We fit, lend and maintain powered legs for clinics that treat above-knee amputees, and we build our own loan equipment.
We need a powered knee-ankle leg prosthesis, from the socket's connector down to the foot, ten a year.

1. Wearers weigh up to 79 kg. The ground pushes with up to 1,000 N, also on the ball of the foot, 125 mm ahead of the shank's axis.
2. Knee: 125 N m peak for stairs, and 390 degrees a second for swing. One step never needs both.
3. The knee bends from straight to at least 105 degrees.
4. Ankle: 125 N m peak, with at least 24 degrees toes down and 24 toes up.
5. The leg measures the shank's load: axial force to 1,000 N and fore-and-aft bending to 100 N m.
6. At most 3.2 kg, with foot shell and shoe.
7. At most 620 mm from the top connector to the sole for our middle wearer, and our fitters must be able to set the length. The calf is at most 85 mm wide and 150 mm deep, to go under trousers. The ankle is at most 66 mm wide, to go into the shell.
8. It must fit our stock: pyramid receivers (male pyramid 17.5 mm across the top, faces undercut 14 degrees, dome radius 25 mm), 30 mm pylon tube, four-hole plates (M6 on a 36 mm square), and 270 mm foot shells that grip a plate 210 mm long and 62 mm wide.
9. It carries its own battery, for 24 V equipment, and charges in place.
10. A stop on the leg itself, safe from knocks. With the stop pressed or the power gone, the half-bent knee under 40 N m gives way no faster than 110 degrees a second.
11. Dry indoor use: floors, ramps, stairs and treadmills.

The maker is a prototype and small-series workshop for metal, plastics and electronics, with outside suppliers for castings, mouldings, composites, sheet work, gears, heat treatment and coating.

The designer's answer:

**What a step asks of the leg**

Two cases size the leg. With 1,000 N on the ball, the tube sees 1,000 N × 125 mm = 125 N m. On stairs the knee gives 125 N m. The knee must also swing at 390 degrees a second, or 6.8 rad/s. One fixed ratio for both would ask for 125 × 6.8 = 850 W, more than the 24 × 30 = 720 W that a small drive of 30 A can pass on.

**A knee with two gears**

I drive the knee by a screw along the shank, which pushes two rods up to a crank on the thigh side. The motor is 22 mm across, 120 W, with 0.014 N m/A and a drive of 30 A. A belt of 18 to 64 teeth turns a roller screw of 2 mm lead.

- A fixed crank of 34 mm gives a ratio of 64/18 × 2π × 34.2/2 = 382. At 22.2 V the motor runs out at 15,100 rpm, which is 237 degrees a second. Too slow.
- A fixed crank of 20 mm is fast enough, but 125 N m then needs 6.3 kN. The drive gives about 3.9 kN.

So the crank changes length. The rods' upper pivot slides 16 mm along slots in the head, moved by an M6 lead screw and a 12 mm gearmotor. The thread locks itself, so the gearmotor holds no load. A change takes about 3 s and is made unloaded. On the long crank, 125 N m needs 125/0.034 = 3.7 kN and about 28 A, with a sixth lost to friction.

The slots pass the knee axis by 12 mm. If they ran through it, the long crank would cross dead centre before 120 degrees. As it is, a lever of about 8 mm remains there.

The motor lies beside the screw. In line it would add its 74 mm, and the leg would grow from 562 to 636 mm, or lose the tube that fitters cut to length.

**An ankle that turns about a point in the air**

A plain pin under the tube sees the full 125 N m. With the screw 49 mm from it, each push-off pulls 2.6 kN.

A four-bar does better. Its rear cranks are 35 mm long and its front ones 38. At neutral its centre lies 68 mm above the front lower pivots and 30 mm ahead of the tube. The ball's arm is then 95 mm, the screw's lever 49 mm, and the pull 95/0.049 = 1.94 kN.

The motor is 30 mm across, 200 W, and lies above the screw between the bracket's cheeks, with 0.7 mm a side. Helical gears of 12 and 36 teeth join them. At 30 A the screw gives 0.42 × 3 × 2π/0.002 = 3.96 kN, or about 3.5 kN after losses. That makes 170 N m at neutral.

The lever changes with the angle: about 67 mm at 10 degrees toes up, 37 mm at the toes-up stop, and only 12.5 mm at 20 degrees toes down. Toes-down belongs mostly to the end of push-off and to swing, but the miss stays open under point 4.

**Pins, bearings and stops**

The linkage turns on hardened 8 mm pins of stainless 420 in PTFE-lined bushes, which need no grease inside a shoe. Each pin is pressed in and kept by a screwed cap. Over the front cranks' caps the ankle is 59.8 mm wide.

Both screws use the same 6 × 19 × 12 thrust bearing. Its cap stands 0.5 mm off the housing, so that the screws clamp the outer ring and not the flange. The pinion and the small pulley each have two ball bearings of their own, so the motors' shafts give torque alone.

A rubber bumper and then the frame end extension, and a 6 mm pin through the fork ends flexion. Blocks on the foot base end both ways of ankle travel.

**A spring that weighs the wearer**

The load sensor sits between ankle and tube, on the four-hole pattern. Two beams reach fore and aft from a web, and Hall sensors read magnets at their ends. The sum gives force and the difference bending.

The worst beam end carries 125/0.040 + 500 = 3.6 kN, about 14 mm from its root. There the beam is as wide as the web, 50 × 4.5 mm, so the mean stress across it is 3,625 × 14.25/169 = 306 MPa, and more in the middle. Repeated at every step, that would crack aluminium 7075 by fatigue. The sensor is therefore tempered 42CrMo4, which costs mass.

**Structure and how it is made**

- Keel, foot base, bracket, frame, head and cranks are milled from 7075. Ten a year pays for no die, and milling lets the pivot seats be cut true to each other. The keel is 8.5 mm thick under the base. At the base's front edge 1,000 N × 80 mm on a section of 55 × 8.5 mm gives 121 MPa. From 10 mm ahead of that edge it tapers to 3.5 mm at the toe. Laminate would be lighter, but needs a mould and its own strength trials.
- The tube is 30 × 2 mm in 6061. At 125 N m it bears 125,000/1,155 = 108 MPa. It is sawn to the wearer's length.
- The top pyramid is tempered steel, screwed into the head by an M18 × 1 stud.
- Gear and pinion are hobbed from 16MnCr5 and case-hardened.
- The calf's covers are sintered from PA12 with 2 mm walls. Bosses, battery cradle and belt tunnel grow in the same piece.

Bought parts include motors, drives, roller screws, guides, bearings, bushes, belt, tube clamp, battery, computer and connectors.

**Power, stop and leads**

A six-cell pack of 22.2 V and 1.05 Ah stands in the calf and charges through a socket underneath. When it refuses braking current, a 3.3 ohm resistor takes 27.5²/3.3 = 230 W in bursts.

The stop button lies in a well on the left of the calf. It takes the torque off both drives and the adjuster. Two relays then drop and short the knee motor's phases, as they also do without supply. I estimate at least 24 N m of damping for each rad/s at mid range.

All leads to the ankle pass one keyed plug under the calf and hang in loops, so that the modules part at the tube. The adjuster's lead clips into an eye at the top of the calf, with slack for the straight knee.

**Putting it together and taking it apart**

The ankle is built up from the foot base, with its actuator as a unit. The knee drive is built on its block and screwed to the frame. The calf is wired on the bench with its bottom cap and slides on from behind; four plugs, reached with the side covers off, join it to the frame. The tube joins knee and ankle, held by the bought clamp below and by a pinch bolt in the frame above. The pack lifts out under a lid with two screws. With the gear guard off, the ankle motor comes off its pinion with three.

**Check against the brief**

1. Wearer and 1,000 N: met by calculation for keel, tube and the sensor's beams, at 121, 108 and 306 MPa against yields of about 500, 240 and 900. Even the beams' own 22 mm of width would see only 696. The fatigue life of all three is to be tested; the strength of the ankle's linkage and of the knee's frame, head and pins is to be worked out and tested.
2. Knee torque: reached on the long crank from about 35 to 75 degrees, but 3.9 kN × 34.2 mm = 133 N m leaves at most 6 per cent in hand, and the friction already taken off is an estimate, so it is to be tested. Missed outside that: about 88 N m straight and 31 N m at 120 degrees. Is that range enough for your stairs? A wider one needs a stronger drive and screw, which add mass. Speed: 390 degrees a second on the short crank needs 14,500 of the motor's 15,100 rpm, so it is to be tested under load. Below 21.3 V the pack can't give it, so a faster motor is needed; it gives less torque for each ampere, so it needs a stronger drive too. The knee's lasting torque is only 17 N m, so the motor's heat on stairs is to be worked out.
3. Knee bend: met, 120 degrees, with a four-hole receiver or a tube clamp. Missed with a wide socket close above the pyramid: it would meet the calf, so the stop pin moves to a lower seat and ends the bend at 85 degrees. A spacer must lift such a socket clear of the calf; its length is to be worked out, and the knee sits lower by as much.
4. Ankle travel: met, 27 down and 28 up. Torque: met by calculation from about 5 degrees toes down to the toes-up stop, where 3.5 kN × 37 mm leaves only a few per cent in hand, as it does at 5 degrees toes down, so both ends are to be tested. Missed further toes down: 44 N m at 20 degrees down, so the wearer can't stand on tiptoe. The foot would also sink under a landing on the ball, so the controller must set it down at most 5 degrees toes down. That limit must be tested before anyone wears the leg. Can your wearers do without tiptoe? If not, the linkage must be laid out anew.
5. Load measurement: to be tested and calibrated.
6. Mass: missed. I estimate 3.66 kg; the aluminium keel and the steel sensor are the first places to save. 0.46 kg must go, more than these two can give, so frame, head and bracket must be pocketed deeper, as far as their strength allows. Would you accept the rest?
7. Size: met. 562 mm to the sole, calf 75 × 133 mm over its strap, ankle 59.8 mm.
8. Interfaces: met, with a pyramid of 17.5 mm, 14 degrees and dome radius 25 mm, a 30 mm tube, M6 on 36 mm, and a keel of 210 × 62 mm.
9. Battery: met. It holds 23 Wh; the walking time is to be measured.
10. Stop: met in layout for the knee. The yielding speed, estimated at up to 95 degrees a second under 40 N m, is to be tested. No joint has a holding brake. Missed at the ankle, which swings free between its stops when off. That can make a standing wearer fall, so two more relays must short the ankle motor's phases too; their room in the calf is to be found, and the damping is to be tested. The model below doesn't have these relays yet, nor the faster motor, stronger drive and screw of point 2, the spacer of point 3 and the savings of point 6. The relays must be fitted before anyone wears the leg.
11. Dry indoor use: dry rooms suit it, but stairs and ramps stay open with points 2 and 4. The leg has no seals and must stay out of rain.

design.py (build123d, millimetres) builds the pieces and their assembly, and ends with product, the parts list, where each made piece names the folder of its shop programs. Its other words: bodies: what moves as one, the first standing still; joins: how the copies of a body hold; joints: a tree, each at 0 in the pose drawn; stops: copies that meet at the end of a range; loops: pins that close a linkage; couples: gears, screws, belts and cables; cables: drawn only; order: each copy with the way it comes from, and how far; show: about six seconds of the product at work; stands: false if it is held, hung or bolted down; mounted: what a wall, door or bench holds; in_place: wound, tied or threaded where it sits; carries: the load of its use; yearly: how many are made in a year; spec: the ratings, loads, sizes and flows of such a product; drives: what moves each axis; balances: it walks, flies, swims or balances; unit: two parts of one bought reducer or screw. Part 1 of 5:

FILE: design.py
"""Powered knee-ankle leg: a knee with a crank of variable length, a tube, a force-sensing adapter and a four-bar ankle."""

import functools
import math
from bisect import bisect
from itertools import accumulate

from build123d import *


# ---- Pose
FOOT_PITCH, R1_HEIGHT = 19, 100.3
ANKLE_POSE = 10  # toes up
KNEE_POSE, CRANK_POSE = 10, 25
TOES_DOWN, TOES_UP, KNEE_RANGE = 27, 28, 120

# ---- Fits
PLAY = 0.1  # end float at each face
RUNNING, TIGHT = 0.06, 0.03  # under and over the hole
SLIP = 0.01  # under a ball bearing's bore, g6
LEAD_IN = 0.3
PITCH = {1.6: 0.35, 2: 0.4, 2.5: 0.45, 3: 0.5, 4: 0.7, 5: 0.8, 6: 1, 8: 1.25, 12: 1, 16: 1, 18: 1}
CLEAR = {1.6: 1.8, 2: 2.4, 2.2: 2.6, 2.5: 2.9, 2.9: 3.3, 3: 3.4, 4: 4.5, 5: 5.5, 6: 6.6}
PILOT = {2.2: 1.7, 2.9: 2.3}
SUNK_HEAD = 2.24  # ISO 10642, times the thread

# ---- Pivots
PIN_D, PIN_SEAT, STOUT_SEAT, PIN_RIM, PIN_HEAD_T, PIN_ROOT = 8, 7, 12, 1, 1.2, 0.4
BUSH_D, BUSH_FLANGE, FLANGE_T = 10, 15, 1  # ISO 3547 flanged bush, 8 x 10 x 5.5
FLANGE_SPOT = (BUSH_FLANGE + 0.5, 0.5)  # it sinks the front cranks' flanges, so that the ankle stays under 60 wide
LINK_T, LINK_EYE, LINK_WAIST, LUG_T = 4.5, 7.5, 5, 5
JOURNAL = LINK_T + FLANGE_T + 2 * PLAY
PIN_CAP, PIN_CAP_LENGTH = 12, 5  # a wafer-head screw, in the end of a pin or lapping over it
PULLER, PULLER_DEPTH = 4, 6.2  # the thread in each pin, for its cap or a puller
KNEE_PIN_D, KNEE_PIN_SEAT = 10, 9
KNEE_BUSH_D, KNEE_BUSH_L, KNEE_BUSH_FLANGE = 12, 6, 18  # ISO 3547 flanged bush, 10 x 12 x 7

# ---- Ankle linkage, from R1 with the ankle neutral
R1, R2, R3, R4, R5 = (0, 0), (23, 26), (60, 38), (60, 0), (73, 15)
REAR_CRANK, FRONT_CRANK = math.dist(R1, R2), math.dist(R3, R4)
TUBE_X, BRACKET_TOP = 30, 81
INNER_Y, OUTER_Y = 12.5, 23.5  # the faces that the rear cranks run on, and the outside of the cheeks
FRONT_Y = OUTER_Y - FLANGE_SPOT[1]
CHEEK_Y, FRONT_CHEEK_Y, FRONT_CHEEK_X, PIVOT_BOSS = OUTER_Y - LUG_T, 16.7, 49, 10
R2_KEEPER, R5_KEEPER = (33.5, 28.5), (72.5, 6.3)
KEEL_TOP, KEEL_T, KEEL_HEEL, KEEL_TOE, BALL_X = -11, 8.5, -23, 187, 155
KEEL_TAPER = [(KEEL_HEEL, 5), (-13, KEEL_T), (85, KEEL_T), (KEEL_TOE, 3.5)]  # its thickness follows the bending moment
BASE_TOP, BASE_FLOOR, BASE_REAR, BASE_FRONT = -1.5, -8, -12, 75
HEEL_FLOOR, RIB_END = -4.4, 27  # under the rear axle; the ribs run on from its lugs
KEEL_SCREWS = [(-6, 0), (6, 0), (44, -8), (44, 8)]  # the first two take the rear cranks' pull straight into the keel
ARCH_TOP, ARCH_Y, RIB_Y = 77.5, 15.7, 21
REAR_RELIEF_Z, FRONT_RELIEF_Z, RELIEF_R = 33, 45.5, 8.5  # up to here the cheeks are thinned for the rear cranks and the crank pins' heads
STOP_REAR, STOP_Y, STOP_RAMP = 28, 28.5, (9, 16)  # the stop blocks; their ramp is measured along the front crank
HOLDER_SCREWS = (12.5, 17.5)  # along the rear crank

# ---- Joint encoders: magnet, cup and board are each centred by a machined seat
ENCODER_D, ENCODER_FLAT, ENCODER_ROOM, ENCODER_FIT, CUP_TOP, EAR_T = 14, 6, 5.4, 0.05, 6.6, 2.5
ENCODER_MAGNET, MAGNET_TOP = (6, 1.5), 2.8  # above the face that the cup lies on
HOLDER_R, HOLDER_SKIRT, SKIRT_END = 9.5, 2, 3.5  # the skirt fits round the rear crank's eye
CUP_PILOT, CUP_PILOT_L = 18, 1  # in the knee's fork
CUP_LEAD, HOLDER_LEAD_Z, CAP_LEAD_Z = 2.6, 2.7, 3.9
CAP_FLATS, CAP_RIM, CAP_RELIEF, MAGNET_SEAT = 10, 1, (3, 1.2), 6.1  # of the magnet's cap

# ---- Roller screw and its thrust bearing, the same in both joints
LEAD, SCREW_D, SCREW_JOURNAL, SCREW_COLLAR = 2, 5, 6, 9
THREAD_FROM, THREAD_TO, END_COLLAR = 6, 90, 6
NUT_D, NUT_BODY, NUT_FLANGE, NUT_FLANGE_T = 16, 17, 19, 3
BEARING_D, BEARING_W, BEARING_LAND, SHOULDER_D = 19, 12, 12, 16
HUB_LENGTH, KEY, KEY_LENGTH, KEY_AT = 9, 2, 8, 12.5
SCREW_END = BEARING_W + HUB_LENGTH + 5.5
CAP_HALF, CAP_T, CAP_SPIGOT, CAP_PILOT, CAP_PITCH = 13, 3, 2, BEARING_D / 2 - 0.03, 9.3
CAP_GAP = 0.5  # under the cap's flange, so that its screws, at 0.7 N m, clamp even the narrowest outer ring (11.75) with 4.7 kN
CAP_SCREWS = [(a * CAP_PITCH, b * CAP_PITCH) for a in (-1, 1) for b in (-1, 1)]

# ---- Ankle actuator, from R5: x along the screw, z toward the motor; inside the shoe
GEAR_MODULE, HELIX, PINION_TEETH, GEAR_TEETH, GEAR_FACE, BACKLASH = 0.7, 45, 12, 36, 8, 0.05
GEAR_SHIFT, TIP_RELIEF, MOTOR_Z = 1, 0.13, 25.05
HOUSING_REAR, HOUSING_FRONT, MOTOR_PLATE_T = -9, 7, 6
HOUSING_Y = CHEEK_Y - PLAY - FLANGE_T
CAP_X = HOUSING_FRONT + CAP_GAP
THRUST_X = CAP_X - CAP_SPIGOT - BEARING_W
GEAR_X, GEAR_RECESS, GEAR_CORNER = 15, 31, 0.8
PINION_HUB, PINION_SHOULDER, PINION_GRIP = 8, 0.5, 11
SHAFT_FLAT, FLAT_FROM = 0.5, 5  # on both motors' shafts
PINION_BEARING_D, PINION_BEARING_W, PINION_LANDS, NOSE_D = 12, 3.5, (9.2, 10.8), 14.8  # MR128
NOSE_X, SPACER_L = GEAR_X - GEAR_FACE / 2 - PINION_SHOULDER, 8.5
RING_GROOVE, RING_D, RING_T, RING_LAND = 7.4, 9.4, 0.8, 1  # lugless snap ring for a shaft of 8
ANKLE_MOTOR = dict(d=30, length=64, encoder=(26, 12), shaft=5, reach=24, pilot=12, screw=3, circle=21)
GUARD_FRONT, GUARD_WALL = 22.5, 1.5
MOTOR_CAP_SCREW = 8

# ---- Sensing adapter, from the bracket's top
ADAPTER, ADAPTER_HEIGHT, ADAPTER_PITCH = 50, 33.5, 36  # standard four-hole prosthetic pattern, M6 on a 36 square
ADAPTER_SCREWS = [(a * ADAPTER_PITCH / 2, b * ADAPTER_PITCH / 2) for a in (-1, 1) for b in (-1, 1)]
PLATE_T, BEAM_Z, BEAM_TOP, WEB, BEAM_R, BEAM_Y, BEAM_END = 4, 7.5, 12, 8, 18.3, 11, 8.5
ROOT_D = BEAM_Z - PLATE_T
ROOT_X, ROOT_Z = (WEB + ROOT_D) / 2, PLATE_T + ROOT_D / 2
BEAM_SCREWS = [(a * 20, b * 6) for a in (-1, 1) for b in (-1, 1)]
ENDS_TOP, BEAM_GAP, BEAM_SPOT, DOME_HOLLOW, PYRAMID_WELL = 16, 1.4, 9.2, (23, 6), (7, 4)
PLATE_POCKET = (9, 17, 9, 2.5)  # from, to, half width and depth
MAGNET, MAGNET_X, MAGNET_ROOM = 3, 20.5, 0.4
BEAD, BEAD_AT, SENSOR_LEAD = (5, 12, 3.2), (8.5, -18.5), 2.6
SIDE_T, SIDE_Y, SIDE_TOP, SIDE_FLOOR, TAB_T, TAB_Y, TAB_SCREW_Y = 5.5, 14.5, 18, 2, 2, 9, 4.5
HALL_BOARD, HALL_CORNER, HALL_X, HALL_PADS = (15, 20, 1.2), 1, 15.3, (-3, 8.2)
HALL_NOTCH = (MAGNET_X - MAGNET / 2 - MAGNET_ROOM - HALL_X, MAGNET / 2 + MAGNET_ROOM, 0.6)  # its floor, half width and corner
DOME_R, DOME_FLAT = 25, 11.8  # standard male pyramid on its dome
PYRAMID_TOP, PYRAMID_H, PYRAMID_ANGLE, PYRAMID_CORNERS = 17.5, 10.5, 14, 20.5

# ---- Tube and clamp
TUBE_D, TUBE_WALL = 30, 2  # standard 30 mm pylon tube
FRAME_Z, TUBE_STOP, CLAMP_TOP, SOCKET_DEPTH = 140, 40, 72, 28
TUBE_LENGTH = FRAME_Z - TUBE_STOP + SOCKET_DEPTH
SET_SCREW_Z, CLAMP_BOLT = 29, (-20.5, 63)

# ---- Knee frame, from the tube's axis at the frame's lower end
KNEE, KNEE_HEIGHT = (-9, 242), 290
SOCKET_D, SOCKET_TOP, SOCKET_BORE, STEP_Z = 35, 44, TUBE_D + 0.05, 29
EAR_X, EAR_Y, SLIT, PINCH_BOLT = -26.5, 9, 4, (-21, 9)  # the bolt is tightened to 3.5 N m
SLIT_X, SLIT_TOP = -8, 36  # the slit parts the ears and runs on past the tube's end
SPINE_REAR, SPINE_FRONT, SPINE_Y, FRONT_FLAT = -12, 12, 14, 18.5
FORK_IN, FORK_OUT, FORK_TOP, FORK_R, FORK_FLOOR, FORK_POCKET = 20.1, 26.6, 258, 14.5, 19.5, (196, 250)
FRAME_WIDTHS = [(SOCKET_TOP, 18.5, 0), (53, 18.5, 2), (56.5, SPINE_Y, 4.2), (128, SPINE_Y, 5), (134, 19, 2), (138, 19, 2), (142, 17.5, 6), (150, 17.5, 20), (181, FORK_OUT, 8), (FORK_TOP, FORK_OUT, 0)]
FRAME_FACETS = [(SOCKET_TOP - 6, 28, 0), (53, 28, 2), (62, 23, 6), (112, 23, 10), (129, 31, 4), (150, 31, 20), (181, 39, 20), (196, 44.5, 8), (244, 44.5, 8), (FORK_TOP + 2, 37, 0)]
COVER_SCREWS = [(x, z) for z in (62, 122) for x in (-7, 1)]
LOW_COVER_SCREW, SPOT_Y = (0, 37), 16.5
FRONT_COVER, FRONT_SCREWS = (132, 180), (136.5, 175.5)
FORK_HOLES = {5.8: [(5.5, 193)], 2.8: [(7, 186.5), (-0.5, 234)]}
FORK_SEAM, FORK_SEAM_SIZE = [(-25, 228.5), (0, 228.5), (12, 237), (27, 237)], (1.6, 0.5)  # the line under the fork's eyes
FRONT_SEAM, FRONT_HOLES, FRONT_HOLE_D = (24.3, 232), [(s * 3, 226) for s in (-1, 1)], 2.8  # the same line across the front, by its floor and height, and the two holes under it
ENCODER_EARS = [(-8, -9.5), (8, 9.5)]
BUMPER, BUMPER_CORNER, BUMPER_X, BUMPER_PROUD, BUMPER_ROOM = (5, 22, 4), 2, 12.7, 0.5, 0.4
OVER_EXTENSION = 1.5
STOP_PIN_D, STOP_PIN_L, STOP_PIN_SEAT, STOP_CRADLE = 6, 50, 5.98, 3.3  # in holes from an undersize dowel reamer; the radius that meets it on the head
STOP_HOLES = {KNEE_RANGE: (16, 0), 85: (16, -11)}  # flexion and the pin's place from the knee axis: the lower one is for a socket that would meet the calf

# ---- Knee drive
SCREW_X, BELT_CENTRES, BELT_W, BELT_T, BELT_TAKE_UP = -34, 30.4, 12, 0.8, 0.5
PULLEY_TEETH, MOTOR_PULLEY_TEETH, BELT_PITCH, PULLEY_FLANGE = 64, 18, 2, 13
MOTOR_X = SCREW_X - BELT_CENTRES
BLOCK_Z, BLOCK_TOP, BLOCK_KEY, FOOT_X, FOOT_TOP, MOUNT_T = 43, 59, 2, -19.5, 71, 5
BLOCK_SCREWS = [(s * 6, z) for z in (49, 67) for s in (-1, 1)]
BLOCK_SEATS = (13, 6)
RESISTOR, RESISTOR_AT, RESISTOR_LEGS = (20.7, 15.8, 5), (-22.5, 50), (-20, 5.1, 2.5)  # TO-247
THRUST_Z = BLOCK_TOP + CAP_GAP - CAP_SPIGOT
KNEE_MOTOR = dict(d=22, length=66, encoder=(22, 8), shaft=4, reach=16, pilot=11, screw=2, circle=17)
PULLEY_HUB, PULLEY_BEARING_D, PULLEY_BEARING_W, PULLEY_LANDS, PULLEY_SHIM = 6, 10, 3, (7, 8.8), (8, 0.3)  # MR106
PULLEY_FROM, PULLEY_FLANGE_T, PULLEY_GRIP = 3.4, 0.5, 10
PULLEY_TO, PULLEY_Z = PULLEY_FROM + BELT_W + 0.4, THRUST_Z - BEARING_W
MOUNT_TOP, MOUNT_R, MOUNT_LUG, MOUNT_SHOULDER, MOUNT_POST = BLOCK_Z + MOUNT_T, 12.5, 6.3, 0.8, (6.9, 8)  # the post's rear face from the motor's axis, and its half width
LEDGE_X, LEDGE_T, MOTOR_SCREW_SEAT, MOUNT_SCREWS = -55, 5.5, (4.2, 2.2), [(-51.3, s * CAP_PITCH) for s in (-1, 1)]
RAIL_Y, RAIL_Z, RAIL_LENGTH, RAIL_W, RAIL_H = 9, 88, 95, 7, 4.8  # size 7 miniature guide
RAIL_HOLES = [10 + 15 * k for k in range(6)]
GUIDE_H, GUIDE_W, GUIDE_L, GUIDE_HOLES, GUIDE_THREAD = 8, 17, 30.8, (6, 6.5), 2.5
CARRIAGE_FRONT = SPINE_REAR - GUIDE_H - SCREW_X
CARRIAGE_BOTTOM, CARRIAGE_PLATE, CARRIAGE_FLOOR = -38, 3.8, -10.5
ROD, ROD_Y, ROD_EYE, ROD_BUSH_D, ROD_BUSH_L, ROD_WASHER = 104, 6.5, 10.5, 16, 5, (20, 0.5)
CARRIAGE_BORE, CARRIAGE_ACCESS, CARRIAGE_KEEPER = END_COLLAR + 0.6, 4.2, (6, 5.5)
CARRIAGE_EAR = ROD_Y + JOURNAL + 0.5
CARRIAGE_Y = CARRIAGE_EAR + LUG_T

CRANK_ANGLE, CRANK_SHORT, CRANK_LONG = 60, 16, 32
SLOT_OFFSET = 12  # the slots pass the knee axis, so that the rods keep a lever at full flexion
HEAD_AXIS = (-SLOT_OFFSET, 0)
HEAD_IN, HEAD_OUT, HEAD_HALF, HEAD_BRIDGE, BRIDGE_END = ROD_Y + JOURNAL + ROD_WASHER[1], 18.2, 12.5, ROD_EYE + 0.5, 22.5
HEAD_HUB_Y, HEAD_HUB_R = FORK_IN - FLANGE_T - PLAY, 8.5
HEAD_TOP, HEAD_DOME = 32, 16.5
HEAD_WALL, HEAD_WALL_HALF, FORK_CORNER, SEAT_CORNER = (-4, 4.5), 7.2, 4.1, 1.6  # the wall between the cheeks that carries the lead screw
PYRAMID_SEAT = (-KNEE[0], KNEE_HEIGHT - KNEE[1] - PYRAMID_H)
STUD, STUD_END, STUD_RELIEF, STUD_HOLLOW = 18, 15.5, (16.2, 1.6), (10, 7)
PYRAMID_CUP, PYRAMID_FLANGE, PYRAMID_FLANGE_T, SHIM_T, LOCK_SCREW_DOWN = 25, 24.9, 4, 0.3, 11  # sunk in the dome
SLIDER_D, SLEEVE_D, SLOT_W, SLOT_CORNER, SLIDE_L = 14, 16, 14.2, 2.1, 12
END_PLATE_T, END_BUSH_L, END_BUSH_FLANGE, MOTOR_SEAT_T, ARM_Y = 4, 5.2, 12, 7, 7
END_SCREWS = [(x, s * 8.7) for x in (-4, 3.2) for s in (-1, 1)]
LEAD_SCREW_D, SPUR_SEAT, SPUR_FLAT, GEAR_FLAT, THRUST_HEAD = 6, 8, 3.2, 3.25, (11, 2)
THRUST_ROOM = (END_BUSH_FLANGE + 0.2, THRUST_HEAD[1] + FLANGE_T + PLAY / 2)
SPUR_MODULE, SPUR_TEETH, SPUR_FACE, SPUR_Z = 0.5, 27, 2.5, 5
GEARMOTOR_X, GEARMOTOR_Z, GEARMOTOR_L, GEARMOTOR_SCREW_Y, GEARMOTOR_SHAFT, GEARMOTOR_FLAT = -SPUR_MODULE * SPUR_TEETH, 15, 28, 4.5, 3, 1
CRANK_COVER_T, CRANK_COVER_SCREWS = 1.4, [(9, 22), (9, 28)]

# ---- Covers; rows are height, half width and rear edge
WALL, SEAM, SEAM_X, SEAM_Z = 2, 0.2, -31, 29.5
CALF = [(-4, 28, -65), (12, 29, -70), (22, 30, -73), (34, 31, -78), (47, 32.5, -84), (69, 34, -93), (95, 35, -100), (129, 35.5, -103.5), (169, 36, -104), (189, 36, -103), (205, 35, -98), (216, 33.5, -87), (225, 32, -71)]
CALF_WIDEST, CALF_FRONT = -36, 14
COVER_EDGE = [(-13, -8), (7, 21), (7, 29), (5, 33), (5, 52), (6, 56), (6, 126), (2, 132), (4, 169), (3, 193), (-3, 206), (-5, 230)]
DRIVE_AT, DRIVE_HOLES, DRIVE_SIZE, DRIVE_Y, DRIVE_SEAT = (-50, 64), (14, 16.5), (34, 39, 11), 24.5, 28
DRIVE_SCREWS = [(DRIVE_AT[0] + a * DRIVE_HOLES[0], DRIVE_AT[1] + b * DRIVE_HOLES[1]) for a in (-1, 1) for b in (-1, 1)]
BOARD_Y, BOARD_SEAT, BOARD_T = 30, 32.5, 1.6
BOARD_AT, BOARD_SIZE, BOARD_CORNER = (-52, 136), (38, 100), 2
CONNECTORS = {"J1": (12, -18), "SW1": (15, -37.5), "J2": (-2, -37.5), "J3": (6.5, -37.5), "J4": (-13, -35), "J5": (14.5, -6), "J6": (-15, 12), "J7": (-10.1, -45.6), "J8": (15, 20),
              "J9": (-13.3, 43.5), "J10": (-15, 23), "J11": (-13, -28), "J12": (15, 42), "J13": (-5.8, -28)}  # on the control board
WIRE_PADS = {"J1": (3, 0), "SW1": (0, 3), "J2": (0, 3), "J3": (0, 3)}  # each power lead's offset from its pair's middle
RESISTOR_PLUG, RESISTOR_PEG = (-19, -44.1, 2.3), (-14.4, -44.1)  # J7 faces forward: its mouth, and its peg in the board
BOARD_SCREWS = [(-60, 141), (-42, 115.5), (-57.5, 170.5), (-39.5, 170.5)]
COMPUTER_AT, COMPUTER_SIZE, COMPUTER_HOLES = (-51, 142), (30, 65), (11.5, 29)
COMPUTER_SCREWS = [(COMPUTER_AT[0] + a * COMPUTER_HOLES[0], COMPUTER_AT[1] + b * COMPUTER_HOLES[1]) for a in (-1, 1) for b in (-1, 1)]
BATTERY, BATTERY_AT, BATTERY_PLUG = (45, 36, 55), (-71.5, 124.5), (149, 167)  # low enough that nothing on the pyramid reaches it
BATTERY_FRONT, BATTERY_TOP = BATTERY_AT[0] + BATTERY[0] / 2, BATTERY_AT[1] + BATTERY[2]
LID_X, LID_Z, LID_SKIRT, LID_SCREW, OPENING_X = -42, 203, (-82, 167), (-66, 207), -66
TROUGH_R, TROUGH_X = 34, -58  # the hollow in the lid that the socket folds into
CHANNEL_R, RECEIVER_SWEEP = 18, 62  # at full flexion, room for a standard 30 mm tube and its clamp, and for the plate of a four-hole receiver
TAB_SCREW, TAB_FACE, LOW_TAB_SCREW, LOW_TAB_FACE = (-26.5, 213), 30, (-23, 39), 28.5
COVER_SCOOP, SCOOP_FLOOR = ((-18.5, 212), (-2, 210)), 30.5
EYE = (-45, 189)
CAP_WELLS, WELL_TOP = [(-60, 21.5), (-46, 25.5), (-11, 25)], 24
SWITCH_AT, CHARGE_AT, OUTLET_X = (-37.5, -7), (-38, 13), -54
OUTLET, OUTLET_DEPTH, OUTLET_RIM, PLUG_LENGTH = (8, 34), 9, 1.5, 12
COUPLING_D, COUPLING_L, COUPLING_AT, COUPLING_WAY = 7, 40, (-39, -17, -50), (4, -1, -5)
STOP_AT, STOP_FLOOR, STOP_WELL, STOP_BUSH, STOP_DEPTH, STOP_HEAD = (-82.5, 104), 15, 24, 12, 18, (18, 6)  # its head lies below the well's lowest edge
BRAKE_AT, BRAKE_SIZE, BRAKE_HOLES, BRAKE_PADS, BRAKE_PAD_PITCH, BRAKE_PLUG = (-50.5, 96.5), (35, 23), [(-14.3, -7.5), (14, 7.5)], (8, 0), 5.4, (-14.4, 5)
BRAKE_SCREWS = [(BRAKE_AT[0] + x, BRAKE_AT[1] + z) for x, z in BRAKE_HOLES]
SOCKET_AT, SOCKET_SIZE, SOCKET_EAR, MOTOR_PLUG_L = (-7.5, 89), (9, 14, 12), 2, 8  # the knee motor's socket, on the frame under the left cover
SOCKET_SCREW = (SOCKET_AT[0], SOCKET_AT[1] + SOCKET_SIZE[2] + 4)
TUNNEL, TUNNEL_WALL, TUNNEL_FRONT = (28.5, 43), 1.2, -15.5  # round the belt
STRAP = (152, 200)

# ---- Foot shell and shoe; rows are x, right, left, bottom, top, fullness and widest line
SOLE = [(-58, -42, 42, -51, 30, (4, 5), -32), (10, -43, 42, -50, 30, (4, 5), -33), (55, -45, 42, -48, 30, (4, 5), -33), (100, -48, 45, -48, 30, (4, 5), -33), (145, -52, 51, -47, 30, (4, 5), -32),
        (175, -49, 51, -44, 30, (4, 4.5), -28), (200, -38, 46, -37, 30, (4, 4), -22), (214, -26, 37, -29, 26, (4, 3), -17), (222, -11, 24, -21, 16, (4, 2.5), -13), (225, 1, 12, -15, 2, (4, 2), -10)]
UPPER = [(-55, -39, 39, -60, 120, (3, 4), -20), (10, -40, 40, -60, 118, (3, 4), -20), (45, -42, 41, -60, 104, (2.7, 4), -20), (68, -43, 41, -60, 88, (2.5, 4), -20), (88, -44, 42, -60, 69, (2.5, 4), -20), (110, -46, 44, -60, 53, (2.4, 4), -20),
         (132, -48, 47, -60, 32, (2.3, 4), -20), (155, -49, 49, -60, 18, (2.4, 4), -20), (176, -46, 48, -60, 12, (2.6, 4), -19), (222, -38, 45, -56, 9, (2.7, 4), -14)]
WELT = [(-62, -15), (-40, -19), (-10, -22), (40, -24), (100, -25), (160, -25), (190, -21), (212, -13), (230, -3)]
COLLAR = [(-62, 51), (-46, 50), (-36, 42), (-26, 29), (-12, 20), (3, 20), (20, 29), (38, 43), (52, 53), (60, 70), (64, 100)]
SHELL_RIM = [(-62, 40), (-30, 42), (-10, 48), (15, 48), (40, 45), (60, 32), (90, 27), (112, 28), (124, 60)]
LACES, EYELET_Y, LACE_W, KNOT = [84, 98, 112, 126, 140], 21, 4.5, (85, 0, 73)
THROAT, PIPING, COLLAR_PAD = (149, 14), 2, (10, 1.4)  # the end and half width of the opening over the tongue; the padding's height and rise
TREAD, TREAD_GROOVE = 26, (3, 2.5)  # rows of studs; the width and depth between them

X, Y, Z = Vector(1, 0, 0), Vector(0, 1, 0), Vector(0, 0, 1)
SIDES = (-1, 1)
CUT, KEEP = Mode.SUBTRACT, Mode.INTERSECT


# ======== Sketches and features

def lobe(centre, radius):
    """A circle that an outline wraps round."""
    return (*centre, 0, radius)


def outline(*nodes):
    """A closed sketch through corners (x, y), rounded corners (x, y, radius) and lobes."""
    nodes = [(*n, 0, 0)[:4] for n in nodes]
    if sum(a[0] * b[1] - b[0] * a[1] for a, b in zip(nodes, nodes[1:] + nodes[:1])) < 0:
        nodes.reverse()
    headings = [math.atan2(b[1] - a[1], b[0] - a[0]) + math.asin((a[3] - b[3]) / math.dist(a[:2], b[:2])) for a, b in zip(nodes, nodes[1:] + nodes[:1])]
    way = lambda angle: Vector(math.cos(angle), math.sin(angle))
    bends = []
    for k, (x, y, corner, wrap) in enumerate(nodes):
        come, go, point = headings[k - 1], headings[k], Vector(x, y)
        if wrap:
            ends = [point + way(h - math.pi / 2) * wrap for h in (come, go)]
        else:
            back = corner * abs(math.tan((go - come) / 2))
            ends = [point - way(come) * back, point + way(go) * back]
        bends.append((*ends, way(come)))
    with BuildSketch() as sketch:
        with BuildLine():
            for (start, end, tangent), following in zip(bends, bends[1:] + bends[:1]):
                if (end - start).length > 1e-6:
                    TangentArc(start, end, tangent=tangent)
                if (following[0] - end).length > 1e-6:
                    Line(end, following[0])
        make_face()
    return sketch.sketch


def both(*nodes):
    """The outline of these nodes and of their mirror images in the first axis."""
    return outline(*nodes, *[(n[0], -n[1], *n[2:]) for n in reversed(nodes) if n[1]])


def oblong(x0, x1, y0, y1, radius=0):
    return outline((x0, y0, radius), (x1, y0, radius), (x1, y1, radius), (x0, y1, radius))


def discs(centres, d):
    with BuildSketch() as sketch:
        with Locations(*centres):
            Circle(d / 2)
    return sketch.sketch


def slot(a, b, width):
    return outline(lobe(a, width / 2), lobe(b, width / 2))


def under(points, level):
    """The sketch between a smooth curve and a level line."""
    with BuildSketch() as sketch:
        with BuildLine():
            Spline(*points)
            Polyline(points[-1], (points[-1][0], level), (points[0][0], level), points[0])
        make_face()
    return sketch.sketch


def plan(sketch, z0, z1, mode=Mode.ADD):
    """Extrudes a sketch in x and y from z0 to z1."""
    extrude(Plane.XY.offset(z0) * sketch, z1 - z0, dir=Z, mode=mode)


def side(sketch, y0, y1, mode=Mode.ADD):
    """Extrudes a sketch in x and z from y0 to y1."""
    extrude(Plane.XZ.offset(-y0) * sketch, y1 - y0, dir=Y, mode=mode)


def sides(sketch, y0, y1, mode=Mode.ADD):
    for s in SIDES:
        side(sketch, s * y0, s * y1, mode)


def front(sketch, x0, x1, mode=Mode.ADD):
    """Extrudes a sketch in z and y from x0 to x1."""
    extrude(Plane((x0, 0, 0), x_dir=Z, z_dir=-X) * sketch, x1 - x0, dir=X, mode=mode)


def turn(profile, mode=Mode.ADD):
    """Revolves a profile in radius and z."""
    revolve(Plane.XZ * outline(*profile), Axis.Z, mode=mode)


def on(point, way, x_dir=None):
    """The place with its z along way."""
    way = Vector(way)
    return Plane(point, x_dir=x_dir or (X if abs(way.X) < 0.5 else Y), z_dir=way).location


@functools.cache
def revolved(profile):
    with BuildPart() as tool:
        turn([(0, profile[0][1]), *profile, *([(0, profile[-1][1])] if profile[-1][0] else [])])
    return tool.part


def holes(points, way, *profile):
    """Cuts a profile in radius and depth at each point."""
    with Locations(*[on(p, way) for p in points]):
        add(revolved(profile), mode=CUT)


def drilled(points, way, d, depth):
    holes(points, way, (d / 2, 0), (d / 2, depth))


def bored(points, way, d, depth, far=False):
    """A seat with a lead-in, and if far, one at its far end too."""
    r = d / 2
    holes(points, way, (r + LEAD_IN, 0), (r, LEAD_IN), *([(r, depth - LEAD_IN), (r + LEAD_IN, depth)] if far else [(r, depth)]))


def tapped(points, way, d, depth):
    """A blind thread, with the tap drill's hole and point beyond it."""
    core, deep = round(d - PITCH[d], 2) / 2, depth + 2 * PITCH[d]
    holes(points, way, (d / 2, 0), (d / 2, depth), (core, depth), (core, deep), (0, deep + core * math.tan(math.radians(20))))


def counterbored(points, way, d, depth, head, seat):
    holes(points, way, (head / 2, 0), (head / 2, seat), (CLEAR[d] / 2, seat), (CLEAR[d] / 2, depth))


def countersunk(points, way, d, depth):
    head, r = SUNK_HEAD * d / 2, CLEAR[d] / 2
    holes(points, way, (head, 0), (r, head - r), (r, depth))


def swung(point, angle):
    """A point in x and z, turned about y."""
    c, s = math.cos(math.radians(angle)), math.sin(math.radians(angle))
    return (point[0] * c + point[1] * s, point[1] * c - point[0] * s)


def ring_of(count, d, start=0):
    return [(d / 2 * math.cos(a := math.radians(start + 360 * k / count)), d / 2 * math.sin(a)) for k in range(count)]


def involute_wheel(module, teeth, helix=0, shift=0, relief=0):
    """The transverse section of a 20 degree gear, with a tooth on x."""
    stretch = 1 / math.cos(math.radians(helix))
    pitch, pressure = module * stretch * teeth / 2, math.atan(math.tan(math.radians(20)) * stretch)
    base, tip, root = pitch * math.cos(pressure), pitch + (1 + shift) * module - relief, pitch - (1.25 - shift) * module
    involute = lambda r: math.tan(a := math.acos(min(base / r, 1))) - a
    half = lambda r: ((math.pi + 4 * shift * math.tan(math.radians(20))) / teeth - BACKLASH / pitch) / 2 + involute(pitch) - involute(r)
    radii = [root + (tip - root) * k / 5 for k in range(6)]
    polar = lambda r, a: (r * math.cos(a), r * math.sin(a))
    with BuildSketch() as sketch:
        with BuildLine():
            for k in range(teeth):
                a, step = 2 * math.pi * k / teeth, 2 * math.pi / teeth
                Spline(*[polar(r, a - half(r)) for r in radii])
                ThreePointArc(polar(tip, a - half(tip)), polar(tip, a), polar(tip, a + half(tip)))
                Spline(*[polar(r, a + half(r)) for r in reversed(radii)])
                ThreePointArc(polar(root, a + half(root)), polar(root, a + step / 2), polar(root, a + step - half(root)))
        make_face()
    return sketch.sketch


def pitch_radius(teeth):
    return GEAR_MODULE * teeth / 2 / math.cos(math.radians(HELIX))


def tip_radius(teeth):
    return pitch_radius(teeth) + (1 + GEAR_SHIFT) * GEAR_MODULE - TIP_RELIEF


def helical_teeth(teeth, hand):
    twist = hand * math.degrees(GEAR_FACE * math.tan(math.radians(HELIX)) / pitch_radius(teeth))
    section = (Pos(0, 0, -GEAR_FACE / 2) * Rot(0, 0, -twist / 2) * involute_wheel(GEAR_MODULE, teeth, HELIX, GEAR_SHIFT, TIP_RELIEF)).face()
    add(Solid.extrude_linear_with_rotation(section, (0, 0, -GEAR_FACE / 2), (0, 0, GEAR_FACE), twist))


# ======== Lofted skins

def loft_section(x, y0, y1, z0, z1, n, mid):
    """The outline across x: y0 to y1 wide at height mid, z0 to z1 high; n is its fullness above and below."""
    y, half, edges = (y0 + y1) / 2, (y1 - y0) / 2, []
    for high, power in zip((z1 - mid, z0 - mid), n):
        turns = [k * math.pi / 400 for k in range(401)]
        rise = [abs(math.sin(t)) ** (2 / power) if 0 < k < 400 else 0 for k, t in enumerate(turns)]
        fine = [Vector(x, y + half * math.copysign(abs(math.cos(t)) ** (2 / power), math.cos(t)), mid + high * r) for t, r in zip(turns, rise)]
        run = [0, *accumulate((b - a).length for a, b in zip(fine, fine[1:]))]
        spots = [(bisect(run, s := run[-1] * k / 12) - 1, s) for k in range(1, 12)]
        points = [fine[0], *(fine[i] + (fine[i + 1] - fine[i]) * ((s - run[i]) / (run[i + 1] - run[i])) for i, s in spots), fine[-1]]
        ways = [Vector(0, 0, way * high).normalized() * (run[-1] / 12) for way in (1, -1)]
        edges.append(Edge.make_spline(points, ways, parameters=list(range(13)), scale=False))
    return Wire(edges)


def closing_rows(row, depth, how):
    """Rows that close an end over depth: a "dome", a barrel about "z", or "flat" with an edge of that radius."""
    x, y0, y1, z0, z1, n, mid = row
    y, out = (y0 + y1) / 2, []
    for f in (0.12, 0.2, 0.3, 0.4, 0.5, 0.6, 0.7, 0.8, 0.87, 0.93, 0.97, 0.99, 1):
        fy, fz = {"dome": (f, f), "z": (f, 1 - (1 - f) ** 4 * 0.6), "flat": (1, 1)}[how]
        edge = abs(depth) * (1 - f) * (how == "flat")
        out.append((x + depth * (1 - math.sqrt(1 - f * f)), y + (y0 - y) * fy + edge, y + (y1 - y) * fy - edge, mid + (z0 - mid) * fz + edge, mid + (z1 - mid) * fz - edge, n, mid))
    return out


def even_rows(rows, count):
    """Rows at even steps, on curves that pass through the given ones without overshoot."""
    flat = [(*r[:5], *r[5], r[6]) for r in rows]
    steps = [math.hypot(b[0] - a[0], max(abs(v - u) for u, v in zip(a[1:5], b[1:5]))) for a, b in zip(flat, flat[1:])]
    rates = [[(v - u) / h for u, v in zip(a, b)] for a, b, h in zip(flat, flat[1:], steps)]
    slopes = [rates[0], *([2 * p * q / (p + q) if p * q > 0 else 0 for p, q in zip(a, b)] for a, b in zip(rates, rates[1:])), rates[-1]]
    out = []
    for i in range(count):
        s, k = i * sum(steps) / (count - 1), 0
        while k < len(steps) - 1 and s > steps[k]:
            s, k = s - steps[k], k + 1
        t, h = s / steps[k], steps[k]
        r = [(1 + 2 * t) * (1 - t) ** 2 * a + t * (1 - t) ** 2 * h * p + t * t * (3 - 2 * t) * b + t * t * (t - 1) * h * q for a, b, p, q in zip(flat[k], flat[k + 1], slopes[k], slopes[k + 1])]
        out.append((*r[:5], (r[5], r[6]), r[7]))
    return out


def skin(rows, wall=0, start=None, end=None, at=Plane.XY, count=30):
    """A smooth solid through rows along x, or the room inside its wall; start and end close it."""
    slope = lambda k, i: (rows[min(k + 1, len(rows) - 1)][i] - rows[max(k - 1, 0)][i]) / (rows[min(k + 1, len(rows) - 1)][0] - rows[max(k - 1, 0)][0])
    inset = [(r[0], *(r[i] + wall * math.hypot(1, slope(k, i)) * (1 if i % 2 else -1) for i in range(1, 5)), *r[5:]) for k, r in enumerate(rows)]
    for way, how in ((1, start), (-1, end)):
        first, *rest = inset[::way]
        first = (first[0] + way * wall, *first[1:])
        inset = ((closing_rows(first, way * (how[0] - wall), how[1]) if how else [first]) + rest)[::way]
    return Solid.make_loft([at * loft_section(*r) for r in even_rows(inset, count)])


UPRIGHT = Plane((0, 0, 0), x_dir=Z, z_dir=X)


@functools.cache
def calf(wall=0):
    return skin([(z, -y, y, rear, CALF_FRONT, (4, 3), CALF_WIDEST) for z, y, rear in CALF], wall, at=UPRIGHT)


@functools.cache
def last(wall=0):
    """The shape that the shoe's upper and the foot shell share."""
    return skin(UPPER, wall, (38, "z"), (29, "dome"), count=36)


# ======== Pins, bushes and screws

def pin_profile(*steps):
    """Diameters and lengths from the tapped end on z = 0. Ends and seats have a lead-in, and deep shoulders a radius."""
    profile, z = [(0, 0)], 0
    for (before, _), (d, length), (after, _) in zip([(0, 0), *steps], steps, [*steps[1:], (0, 0)]):
        r, ends = d / 2, []
        for other, place, inward in ((before, z, LEAD_IN), (after, z + length, -LEAD_IN)):
            ends.append([(r - LEAD_IN, place), (r, place + inward)] if d - other > 3 else [(r, place, PIN_ROOT)] if other - d > 3 and d < PIN_D else [(r, place)])
        profile += ends[0] + ends[1][::-1]
        z += length
    return [*profile, (0, z)]


def pin_head(seat):
    return (seat + 2 * PIN_RIM - 2 * PLAY, PIN_HEAD_T)


RUN = PIN_D - RUNNING
SEAT_L, KNEE_JOURNAL = STOP_Y - PIN_HEAD_T - CHEEK_Y, FORK_OUT + PLAY - HEAD_HUB_Y
REAR_AXLE, FRONT_AXLE = [pin_profile((RUN, JOURNAL), (PIN_D + TIGHT, 2 * y), (RUN, JOURNAL)) for y in (INNER_Y, FRONT_Y)]
CRANK_PIN = pin_profile((RUN, JOURNAL), (STOUT_SEAT + TIGHT, FRONT_Y - FRONT_CHEEK_Y), pin_head(STOUT_SEAT))
NUT_PIN = pin_profile(pin_head(STOUT_SEAT), (STOUT_SEAT + TIGHT, SEAT_L), (RUN, 9.7))
STUB_PIN = pin_profile(pin_head(PIN_D), (PIN_D + TIGHT, SEAT_L), (RUN, 5.7))
CARRIAGE_PIN = pin_profile((PIN_D + TIGHT, LUG_T), (RUN, CARRIAGE_EAR - ROD_Y), (PIN_SEAT + TIGHT, ROD_Y - CARRIAGE_BORE / 2 - 0.2))  # seated on both sides of its rod
KNEE_PIN = pin_profile((RUN, KNEE_JOURNAL), (KNEE_PIN_SEAT + TIGHT, 2 * HEAD_HUB_Y), (KNEE_PIN_D - RUNNING, KNEE_JOURNAL))  # one axle through fork and head


def turned_piece(profile):
    with BuildPart() as piece:
        turn(profile)
    return piece.part


def tapped_pin(profile, both_ends=False):
    with BuildPart() as piece:
        turn(profile)
        tapped([(0, 0, 0)], Z, PULLER, PULLER_DEPTH)
        if both_ends:
            tapped([(0, 0, profile[-1][1])], -Z, PULLER, PULLER_DEPTH)
    return piece.part


def make_rear_axle():
    return tapped_pin(REAR_AXLE, both_ends=True)


def make_front_axle():
    return tapped_pin(FRONT_AXLE, both_ends=True)


def make_crank_pin():
    return tapped_pin(CRANK_PIN)


def make_knee_pin():
    return tapped_pin(KNEE_PIN, both_ends=True)


def make_nut_pin():
    return tapped_pin(NUT_PIN)


def make_stub_pin():
    return tapped_pin(STUB_PIN)


def make_carriage_pin():
    return tapped_pin(CARRIAGE_PIN)


def make_pin_cap():
    r, head = PULLER / 2, PIN_CAP / 2
    with BuildPart() as cap:
        turn([(0, -PIN_CAP_LENGTH), (r - 0.5, -PIN_CAP_LENGTH), (r, 0.5 - PIN_CAP_LENGTH), (r, 0), (head, 0), (head, PIN_HEAD_T, 0.5), (0, PIN_HEAD_T)])
        plan(hexagon(2), -0.5, PIN_HEAD_T, CUT)
    return cap.part


def make_dowel(d, length):
    r, half = (d + 0.01) / 2, length / 2  # m6
    return turned_piece([(0, -half), (r - 0.4, -half), (r, 1.2 - half), (r, half - 1.2), (r - 0.4, half), (0, half)])


def make_bush(bore, d, length, flange=0):
    """The body runs from z = 0 into its seat; the flange lies before it."""
    collar = [(flange / 2, 0), (flange / 2, -FLANGE_T), (bore / 2, -FLANGE_T, FLANGE_T)] if flange else [(bore / 2, 0)]
    return turned_piece([(bore / 2, length), (d / 2 - 0.3, length), (d / 2, length - 0.3), (d / 2, 0), *collar])


def make_ring(bore, d, length):
    return turned_piece([(bore / 2, 0), (d / 2, 0), (d / 2, length), (bore / 2, length)])


def kept_seat(pivot, keeper, d):
    """On both sides: a pin's seat, the recess for its head, and the thread of the cap that laps over it."""
    for s in SIDES:
        drilled([(pivot[0], s * STOP_Y, pivot[1])], -s * Y, d + 2 * PIN_RIM, PIN_HEAD_T)
        bored([(pivot[0], s * (STOP_Y - PIN_HEAD_T), pivot[1])], -s * Y, d, SEAT_L)
        tapped([(keeper[0], s * STOP_Y, keeper[1])], -s * Y, PULLER, PULLER_DEPTH)


def flange_spots(pivot):
    for s in SIDES:
        drilled([(pivot[0], s * OUTER_Y, pivot[1])], -s * Y, *FLANGE_SPOT)


def hexagon(across_flats):
    return outline(*ring_of(6, across_flats / math.cos(math.radians(30))))


@functools.cache
def make_screw(kind, d, length):
    """ISO 4762 cap, ISO 7380 button, ISO 10642 countersunk, ISO 4026 set and pan-head tapping screws."""
    r, tip = d / 2, 0.12 * d
    shank = [(0, -length), (r - tip, -length), (r, tip - length)]
    with BuildPart() as screw:
        if kind == "cap":
            head = {1.6: 3, 2: 3.8, 2.5: 4.5, 3: 5.5, 5: 8.5, 6: 10}[d] / 2
            turn([*shank, (r, 0), (head, 0), (head, 0.9 * d), (head - 0.08 * d, d), (0, d)])
            top, key = d, 0.8 * d
        elif kind == "button":
            head, top, key = {2.5: 4.7, 3: 5.7}[d] / 2, 0.55 * d, 0.62 * d
            turn([*shank, (r, 0), (head, 0), (head, 0.08 * d), (0.8 * head, 0.33 * d), (0.45 * head, top), (0, top)])
        elif kind == "sunk":
            turn([*shank, (r, r - SUNK_HEAD * r), (SUNK_HEAD * r, 0), (0, 0)])
            top, key = 0, 0.62 * d
        elif kind == "set":
            turn([*shank, (r, 0), (0, 0)])
            top, key = 0, r
        else:
            turn([(0, -length), (0.1 * d, -length), (r, 0.8 * d - length), (r, 0), (0.95 * d, 0), (0.95 * d, 0.45 * d), (0.62 * d, 0.83 * d), (0, 0.83 * d)])
            top, key = 0.83 * d, 0.6 * d
        plan(hexagon(key), top - 0.42 * d, top, CUT)
    return screw.part


def make_nut(d, across_flats, height):
    with BuildPart() as nut:
        plan(hexagon(across_flats), 0, height)
        drilled([(0, 0, 0)], Z, d, height)
    return nut.part


def make_magnet(d, height):
    return turned_piece([(0, 0), (d / 2, 0), (d / 2, height), (0, height)])


# ======== Foot and ankle linkage

def keel_outline():
    return both((KEEL_HEEL, 22, 14), (40, 25, 80), (125, 31, 80), (KEEL_TOE, 26, 24))


def keel_underside():
    return [(x, KEEL_TOP - t) for x, t in KEEL_TAPER]


def make_keel():
    with BuildPart() as keel:  # sized in 7075
        plan(keel_outline(), KEEL_TOP - KEEL_T, KEEL_TOP)
        side(outline((KEEL_HEEL - 1, KEEL_TOP), *keel_underside(), (KEEL_TOE + 1, KEEL_TOP)), -40, 40, KEEP)
        countersunk([(x, y, KEEL_TOP - KEEL_T) for x, y in KEEL_SCREWS], Z, 5, KEEL_T)
    return keel.part


def bracket_outline():
    rear, ahead = TUBE_X - ADAPTER / 2, TUBE_X + ADAPTER / 2
    return outline(lobe(R2, PIVOT_BOSS), (45, 27, 12), lobe(R3, PIVOT_BOSS), (60, 73, 6), (ahead, BRACKET_TOP), (rear, BRACKET_TOP))


def make_foot_base():
    """Its two stop blocks cradle the bracket with the toes down, and meet the front cranks with the toes up."""
    dx, dz = between(R4, ankle_pivots(TOES_UP)[1])
    foot, crest = [(R4[0] + (dx * d - dz * LINK_EYE) / FRONT_CRANK, R4[1] + (dz * d + dx * LINK_EYE) / FRONT_CRANK) for d in STOP_RAMP]
    toes_down = Pos(*ankle_pivots(-TOES_DOWN)[0]) * Rot(0, 0, TOES_DOWN) * Pos(-R2[0], -R2[1])
    with BuildPart() as base:
        plan(both((BASE_REAR, INNER_Y, 3), (9.5, INNER_Y, 8), (STOP_REAR - 3, OUTER_Y, 3), (BASE_FRONT, OUTER_Y)), KEEL_TOP, BASE_TOP)
        plan(oblong(BASE_REAR - 9, 12, LUG_T - INNER_Y, INNER_Y - LUG_T, 6), HEEL_FLOOR, BASE_TOP, CUT)
        plan(oblong(50.5, BASE_FRONT + 9, -CHEEK_Y, CHEEK_Y, 3.5), BASE_FLOOR, BASE_TOP, CUT)
        sides(outline((-9, BASE_FLOOR), (RIB_END, BASE_FLOOR), (RIB_END, BASE_TOP), (RIB_END - 3, BASE_TOP, 12), lobe(R1, 7.5), (-9, BASE_TOP)), INNER_Y - LUG_T, INNER_Y)
        sides(outline((STOP_REAR, BASE_FLOOR), (BASE_FRONT, BASE_FLOOR), (BASE_FRONT, BASE_TOP), lobe(R5, 7.5), (62, 9, 8), crest, (STOP_REAR, crest[1])), CHEEK_Y, OUTER_Y)
        sides(outline((STOP_REAR, KEEL_TOP), (foot[0], KEEL_TOP), foot, crest, (STOP_REAR, crest[1])), OUTER_Y, STOP_Y)
        sides(toes_down * bracket_outline(), CHEEK_Y, STOP_Y, CUT)
        sides(outline((68.5, KEEL_TOP), (BASE_FRONT, KEEL_TOP), (BASE_FRONT, BASE_TOP), lobe(R5, 6.2), (68.5, 6, 3.5)), OUTER_Y, STOP_Y)
        flange_spots(R4)
        for s in SIDES:
            bored([(R1[0], s * INNER_Y, R1[1]), (R4[0], s * FRONT_Y, R4[1])], -s * Y, PIN_D, LUG_T)
        kept_seat(R5, R5_KEEPER, PIN_D)
        drilled([(x, y, KEEL_TOP) for x, y in KEEL_SCREWS], Z, 5, BASE_TOP - KEEL_TOP)
    return base.part


def link(length, straight_back=False, neck=8):
    """Two bushed eyes on a waist, lying on z = 0."""
    back = [] if straight_back else [(length - neck, LINK_WAIST, 3.5), (neck, LINK_WAIST, 3.5)]
    plan(outline(lobe((0, 0), LINK_EYE), (neck, -LINK_WAIST, 3.5), (length - neck, -LINK_WAIST, 3.5), lobe((length, 0), LINK_EYE), *back), 0, LINK_T)
    bored([(0, 0, 0), (length, 0, 0)], Z, BUSH_D, LINK_T, far=True)


def make_rear_crank():
    with BuildPart() as crank:
        link(REAR_CRANK)
        drilled([(x, 0, 0) for x in HOLDER_SCREWS], Z, 2, LINK_T)
    return crank.part


def make_front_crank():
    with BuildPart() as crank:
        link(FRONT_CRANK, straight_back=True)  # its back meets the stop
    return crank.part

def make_shank_bracket():
    with BuildPart() as bracket:
        side(bracket_outline(), -OUTER_Y, OUTER_Y)
        sides(outline(lobe(R2, PIVOT_BOSS), lobe(R2_KEEPER, 5)), OUTER_Y, STOP_Y)
        front(outline((0, -ARCH_Y), lobe((ARCH_TOP - ARCH_Y, 0), ARCH_Y), (0, ARCH_Y)), 0, 80, CUT)
        for y, z, x0, x1 in ((CHEEK_Y, REAR_RELIEF_Z, 0, FRONT_CHEEK_X), (FRONT_CHEEK_Y, FRONT_RELIEF_Z, FRONT_CHEEK_X, 80)):
            front(oblong(0, z + RELIEF_R, -y, y, RELIEF_R), x0, x1, CUT)
        sides(outline((17, 47, 4), (13.5, 65, 4), (21, 75, 4), (37, 75, 4), (53, 60, 4), (53, 50, 4), (46, 39, 4), (28, 36, 4)), RIB_Y, OUTER_Y, CUT)
        side(outline((17, 47, 2.5), (13.5, 65, 4), (21, 75, 4), (37, 75, 4), (40.2, 72, 2.5)), -OUTER_Y, OUTER_Y, CUT)
        side(outline((19.5, 44.5, 2.5), (42.8, 69.5, 2.5), (53, 60, 4), (53, 50, 4), (46, 39, 4), (28, 36, 4)), -OUTER_Y, OUTER_Y, CUT)
        kept_seat(R2, R2_KEEPER, STOUT_SEAT)
        flange_spots(R3)
        drilled([(R3[0], -OUTER_Y, R3[1])], Y, STOUT_SEAT, 2 * OUTER_Y)
        tapped([(TUBE_X + x, y, BRACKET_TOP) for x, y in ADAPTER_SCREWS], -Z, 6, 9.5)
    return bracket.part


def encoder_outline(play=0):
    with BuildSketch() as board:
        Circle((ENCODER_D + play) / 2)
        add(oblong(ENCODER_FLAT + play, ENCODER_D, -ENCODER_D, ENCODER_D), mode=CUT)
        fillet(board.vertices().group_by(Axis.X)[-1], 2.1)
    return board.sketch


def encoder_pocket(mouth, lead):
    """The room for the magnet, the seat that centres the board and clocks it by its flat, and a hole for its lead."""
    seat = ENCODER_ROOM - 1.2
    drilled([(0, 0, mouth)], Z, 2 * LINK_EYE + ENCODER_FIT, seat - mouth)
    plan(encoder_outline(ENCODER_FIT), seat, ENCODER_ROOM, CUT)
    drilled([(0, 0, lead)], -Y, CUP_LEAD, 12)


def make_encoder_holder():
    """A cup on z = 0 that holds an encoder board over the axle's magnet."""
    with BuildPart() as holder:
        plan(outline(lobe((0, 0), HOLDER_R), lobe((HOLDER_SCREWS[1], 0), 3.5)), 0, EAR_T)
        plan(discs([(0, 0)], 2 * HOLDER_R), -HOLDER_SKIRT, CUP_TOP)
        encoder_pocket(-HOLDER_SKIRT, HOLDER_LEAD_Z)
        plan(oblong(SKIRT_END, 20, -20, 20), -HOLDER_SKIRT, 0, CUT)
        drilled([(x, 0, 0) for x in HOLDER_SCREWS], Z, CLEAR[2], EAR_T)
    return holder.part


MAGNET_CAP = [(0, -PIN_CAP_LENGTH), (PULLER / 2 - 0.5, -PIN_CAP_LENGTH), (PULLER / 2, 0.5 - PIN_CAP_LENGTH), (PULLER / 2, -CAP_RELIEF[1]), (CAP_RELIEF[0] / 2, -CAP_RELIEF[1]), (CAP_RELIEF[0] / 2, 0),
              (PIN_CAP / 2, 0), (PIN_CAP / 2, MAGNET_TOP - PLAY), (0, MAGNET_TOP - PLAY)]


def make_magnet_cap():
    """It ends an axle as a pin cap does, holds the encoder's magnet clear of the hardened steel, and comes off by its flats with the magnet in it."""
    with BuildPart() as cap:
        turn(MAGNET_CAP)
        sides(oblong(-PIN_CAP, PIN_CAP, CAP_RIM, MAGNET_TOP), CAP_FLATS / 2, PIN_CAP, CUT)
        drilled([(0, 0, MAGNET_CAP[-1][1])], -Z, MAGNET_SEAT, ENCODER_MAGNET[1])
    return cap.part


def make_encoder():
    with BuildPart() as encoder:
        plan(encoder_outline(), ENCODER_ROOM - 1, ENCODER_ROOM)
        plan(oblong(-2.5, 2.5, -2.2, 2.2), ENCODER_ROOM - 2, ENCODER_ROOM - 1)
    return encoder.part


# ======== Parts that both drives share

def make_roller_screw():
    """The collar bears on the thrust bearing at z = 0; the drive end points up."""
    journal, end = SCREW_JOURNAL / 2, SCREW_END
    with BuildPart() as screw:
        turn([(0, end), (journal - 0.5, end), (journal, end - 0.5), (journal, 0), (SCREW_COLLAR / 2, 0), (SCREW_COLLAR / 2, -THREAD_FROM), (SCREW_D / 2, -THREAD_FROM), (SCREW_D / 2, -THREAD_TO), (END_COLLAR / 2, -THREAD_TO), (END_COLLAR / 2, -THREAD_TO - 2), (0, -THREAD_TO - 2)])
        plan(oblong(journal - 1.2, journal + 1, -KEY / 2, KEY / 2), KEY_AT, KEY_AT + KEY_LENGTH, CUT)
    return screw.part


def make_roller_nut():
    """The flange lies under z = 0, the threaded body above it."""
    bore = SCREW_D / 2 + 0.03
    with BuildPart() as nut:
        turn([(bore, -NUT_FLANGE_T), (NUT_FLANGE / 2, -NUT_FLANGE_T), (NUT_FLANGE / 2, 0), (NUT_D / 2, 0), (NUT_D / 2, NUT_BODY - 0.6), (NUT_D / 2 - 0.6, NUT_BODY), (bore, NUT_BODY)])
        plan(oblong(-8.5, 8.5, -10, 10), -NUT_FLANGE_T, NUT_BODY, KEEP)
    return nut.part


def make_key():
    with BuildPart() as key:
        plan(oblong(SCREW_JOURNAL / 2 - 1.2, SCREW_JOURNAL / 2 + 0.8, -KEY / 2, KEY / 2), KEY_AT, KEY_AT + KEY_LENGTH)
    return key.part


def make_inner_ring():
    return turned_piece([(SCREW_JOURNAL / 2, 0), (BEARING_LAND / 2, 0), (BEARING_LAND / 2, BEARING_W), (SCREW_JOURNAL / 2, BEARING_W)])


def make_outer_ring():
    lip, land, r = BEARING_LAND / 2 + 0.04, SHOULDER_D / 2 - 0.3, BEARING_D / 2
    return turned_piece([(lip, 0.4), (land, 0.4), (land, 0), (r - 0.3, 0), (r, 0.3), (r, BEARING_W - 0.3), (r - 0.3, BEARING_W), (land, BEARING_W), (land, BEARING_W - 0.4), (lip, BEARING_W - 0.4)])


def ball_track(r, width):
    return [(r, width / 2 - 0.6), (r - 0.3, width / 2), (r, width / 2 + 0.6)]


def make_ball_inner_ring(bore, lands, width):
    land = lands[0] / 2
    return turned_piece([(bore / 2, 0, 0.15), (land, 0), *ball_track(land, width), (land, width), (bore / 2, width, 0.15)])


def make_ball_outer_ring(d, lands, width):
    lip, land, r = lands[0] / 2 + 0.04, lands[1] / 2, d / 2
    return turned_piece([(lip, 0.3), (land, 0.3), (land, 0), (r, 0, 0.2), (r, width, 0.2), (land, width), (land, width - 0.3), (lip, width - 0.3), *ball_track(lip, width)[::-1]])


def make_bearing_cap():
    """Its spigot alone bears, on the outer ring."""
    with BuildPart() as cap:
        plan(oblong(-CAP_HALF, CAP_HALF, -CAP_HALF, CAP_HALF, 4), 0, CAP_T)
        turn([(0, 0), (CAP_PILOT, 0), (CAP_PILOT, LEAD_IN - CAP_SPIGOT), (CAP_PILOT - LEAD_IN, -CAP_SPIGOT), (0, -CAP_SPIGOT)])
        drilled([(0, 0, CAP_T)], -Z, SHOULDER_D, CAP_T + CAP_SPIGOT)
        countersunk([(x, y, CAP_T) for x, y in CAP_SCREWS], -Z, 3, CAP_T)
    return cap.part


def motor_screws(motor):
    return ring_of(3, motor["circle"])


def make_stator(motor, cap_screws=()):
    """Case, winding and encoder of a four-pole brushless motor, its face on z = 0."""
    r, length, (encoder, deep), shaft = motor["d"] / 2, motor["length"], motor["encoder"], motor["shaft"] / 2 + 0.02
    tail = [(r, -length), (encoder / 2, -length)] if encoder < motor["d"] else []
    with BuildPart() as stator:
        turn([(shaft, 1.5), (motor["pilot"] / 2 - 0.02, 1.5), (motor["pilot"] / 2 - 0.02, 0), (r - 0.4, 0), (r, -0.4), *tail, (encoder / 2, -length - deep), (0, -length - deep),
              (0, 1 - length), (shaft, 1 - length), (shaft, 7 - length), (r / 2 + 0.4, 7 - length), (r / 2 + 0.4, -7), (shaft, -7)])
        drilled([(x, y, 0) for x, y in motor_screws(motor)], -Z, motor["screw"], 5)
        for y in cap_screws:
            drilled([(0, y, -length - deep)], Z, 2, 5)
    return stator.part


def make_rotor(motor):
    r, length, shaft, reach = motor["d"] / 4, motor["length"], motor["shaft"] / 2 - 0.01, motor["reach"]
    with BuildPart() as rotor:
        turn([(0, reach), (shaft - 0.3, reach), (shaft, reach - 0.3), (shaft, -7.05), (r, -7.05), (r, 7.05 - length), (shaft, 7.05 - length), (shaft, 2 - length), (0, 2 - length)])
        plan(oblong(motor["shaft"] / 2 - SHAFT_FLAT, 5, -5, 5), FLAT_FROM, reach, CUT)
    return rotor.part


def shaft_socket(motor, z0, length):
    """It fits the motor's shaft from z0 over that length, and is relieved toward both ends."""
    r = (motor["shaft"] + RUNNING) / 2
    with BuildSketch(mode=Mode.PRIVATE) as section:
        Circle(r)
        add(oblong(r - SHAFT_FLAT, 2 * r, -r, r), mode=CUT)
    plan(section.sketch, z0, z0 + length, CUT)
    for z, out in ((z0, -Z), (z0 + length, Z)):
        drilled([(0, 0, z)], out, CLEAR[motor["shaft"]], 20)


def keyway(z0, z1):
    plan(oblong(0, SCREW_JOURNAL / 2 + 1, -KEY / 2, KEY / 2), z0, z1, CUT)
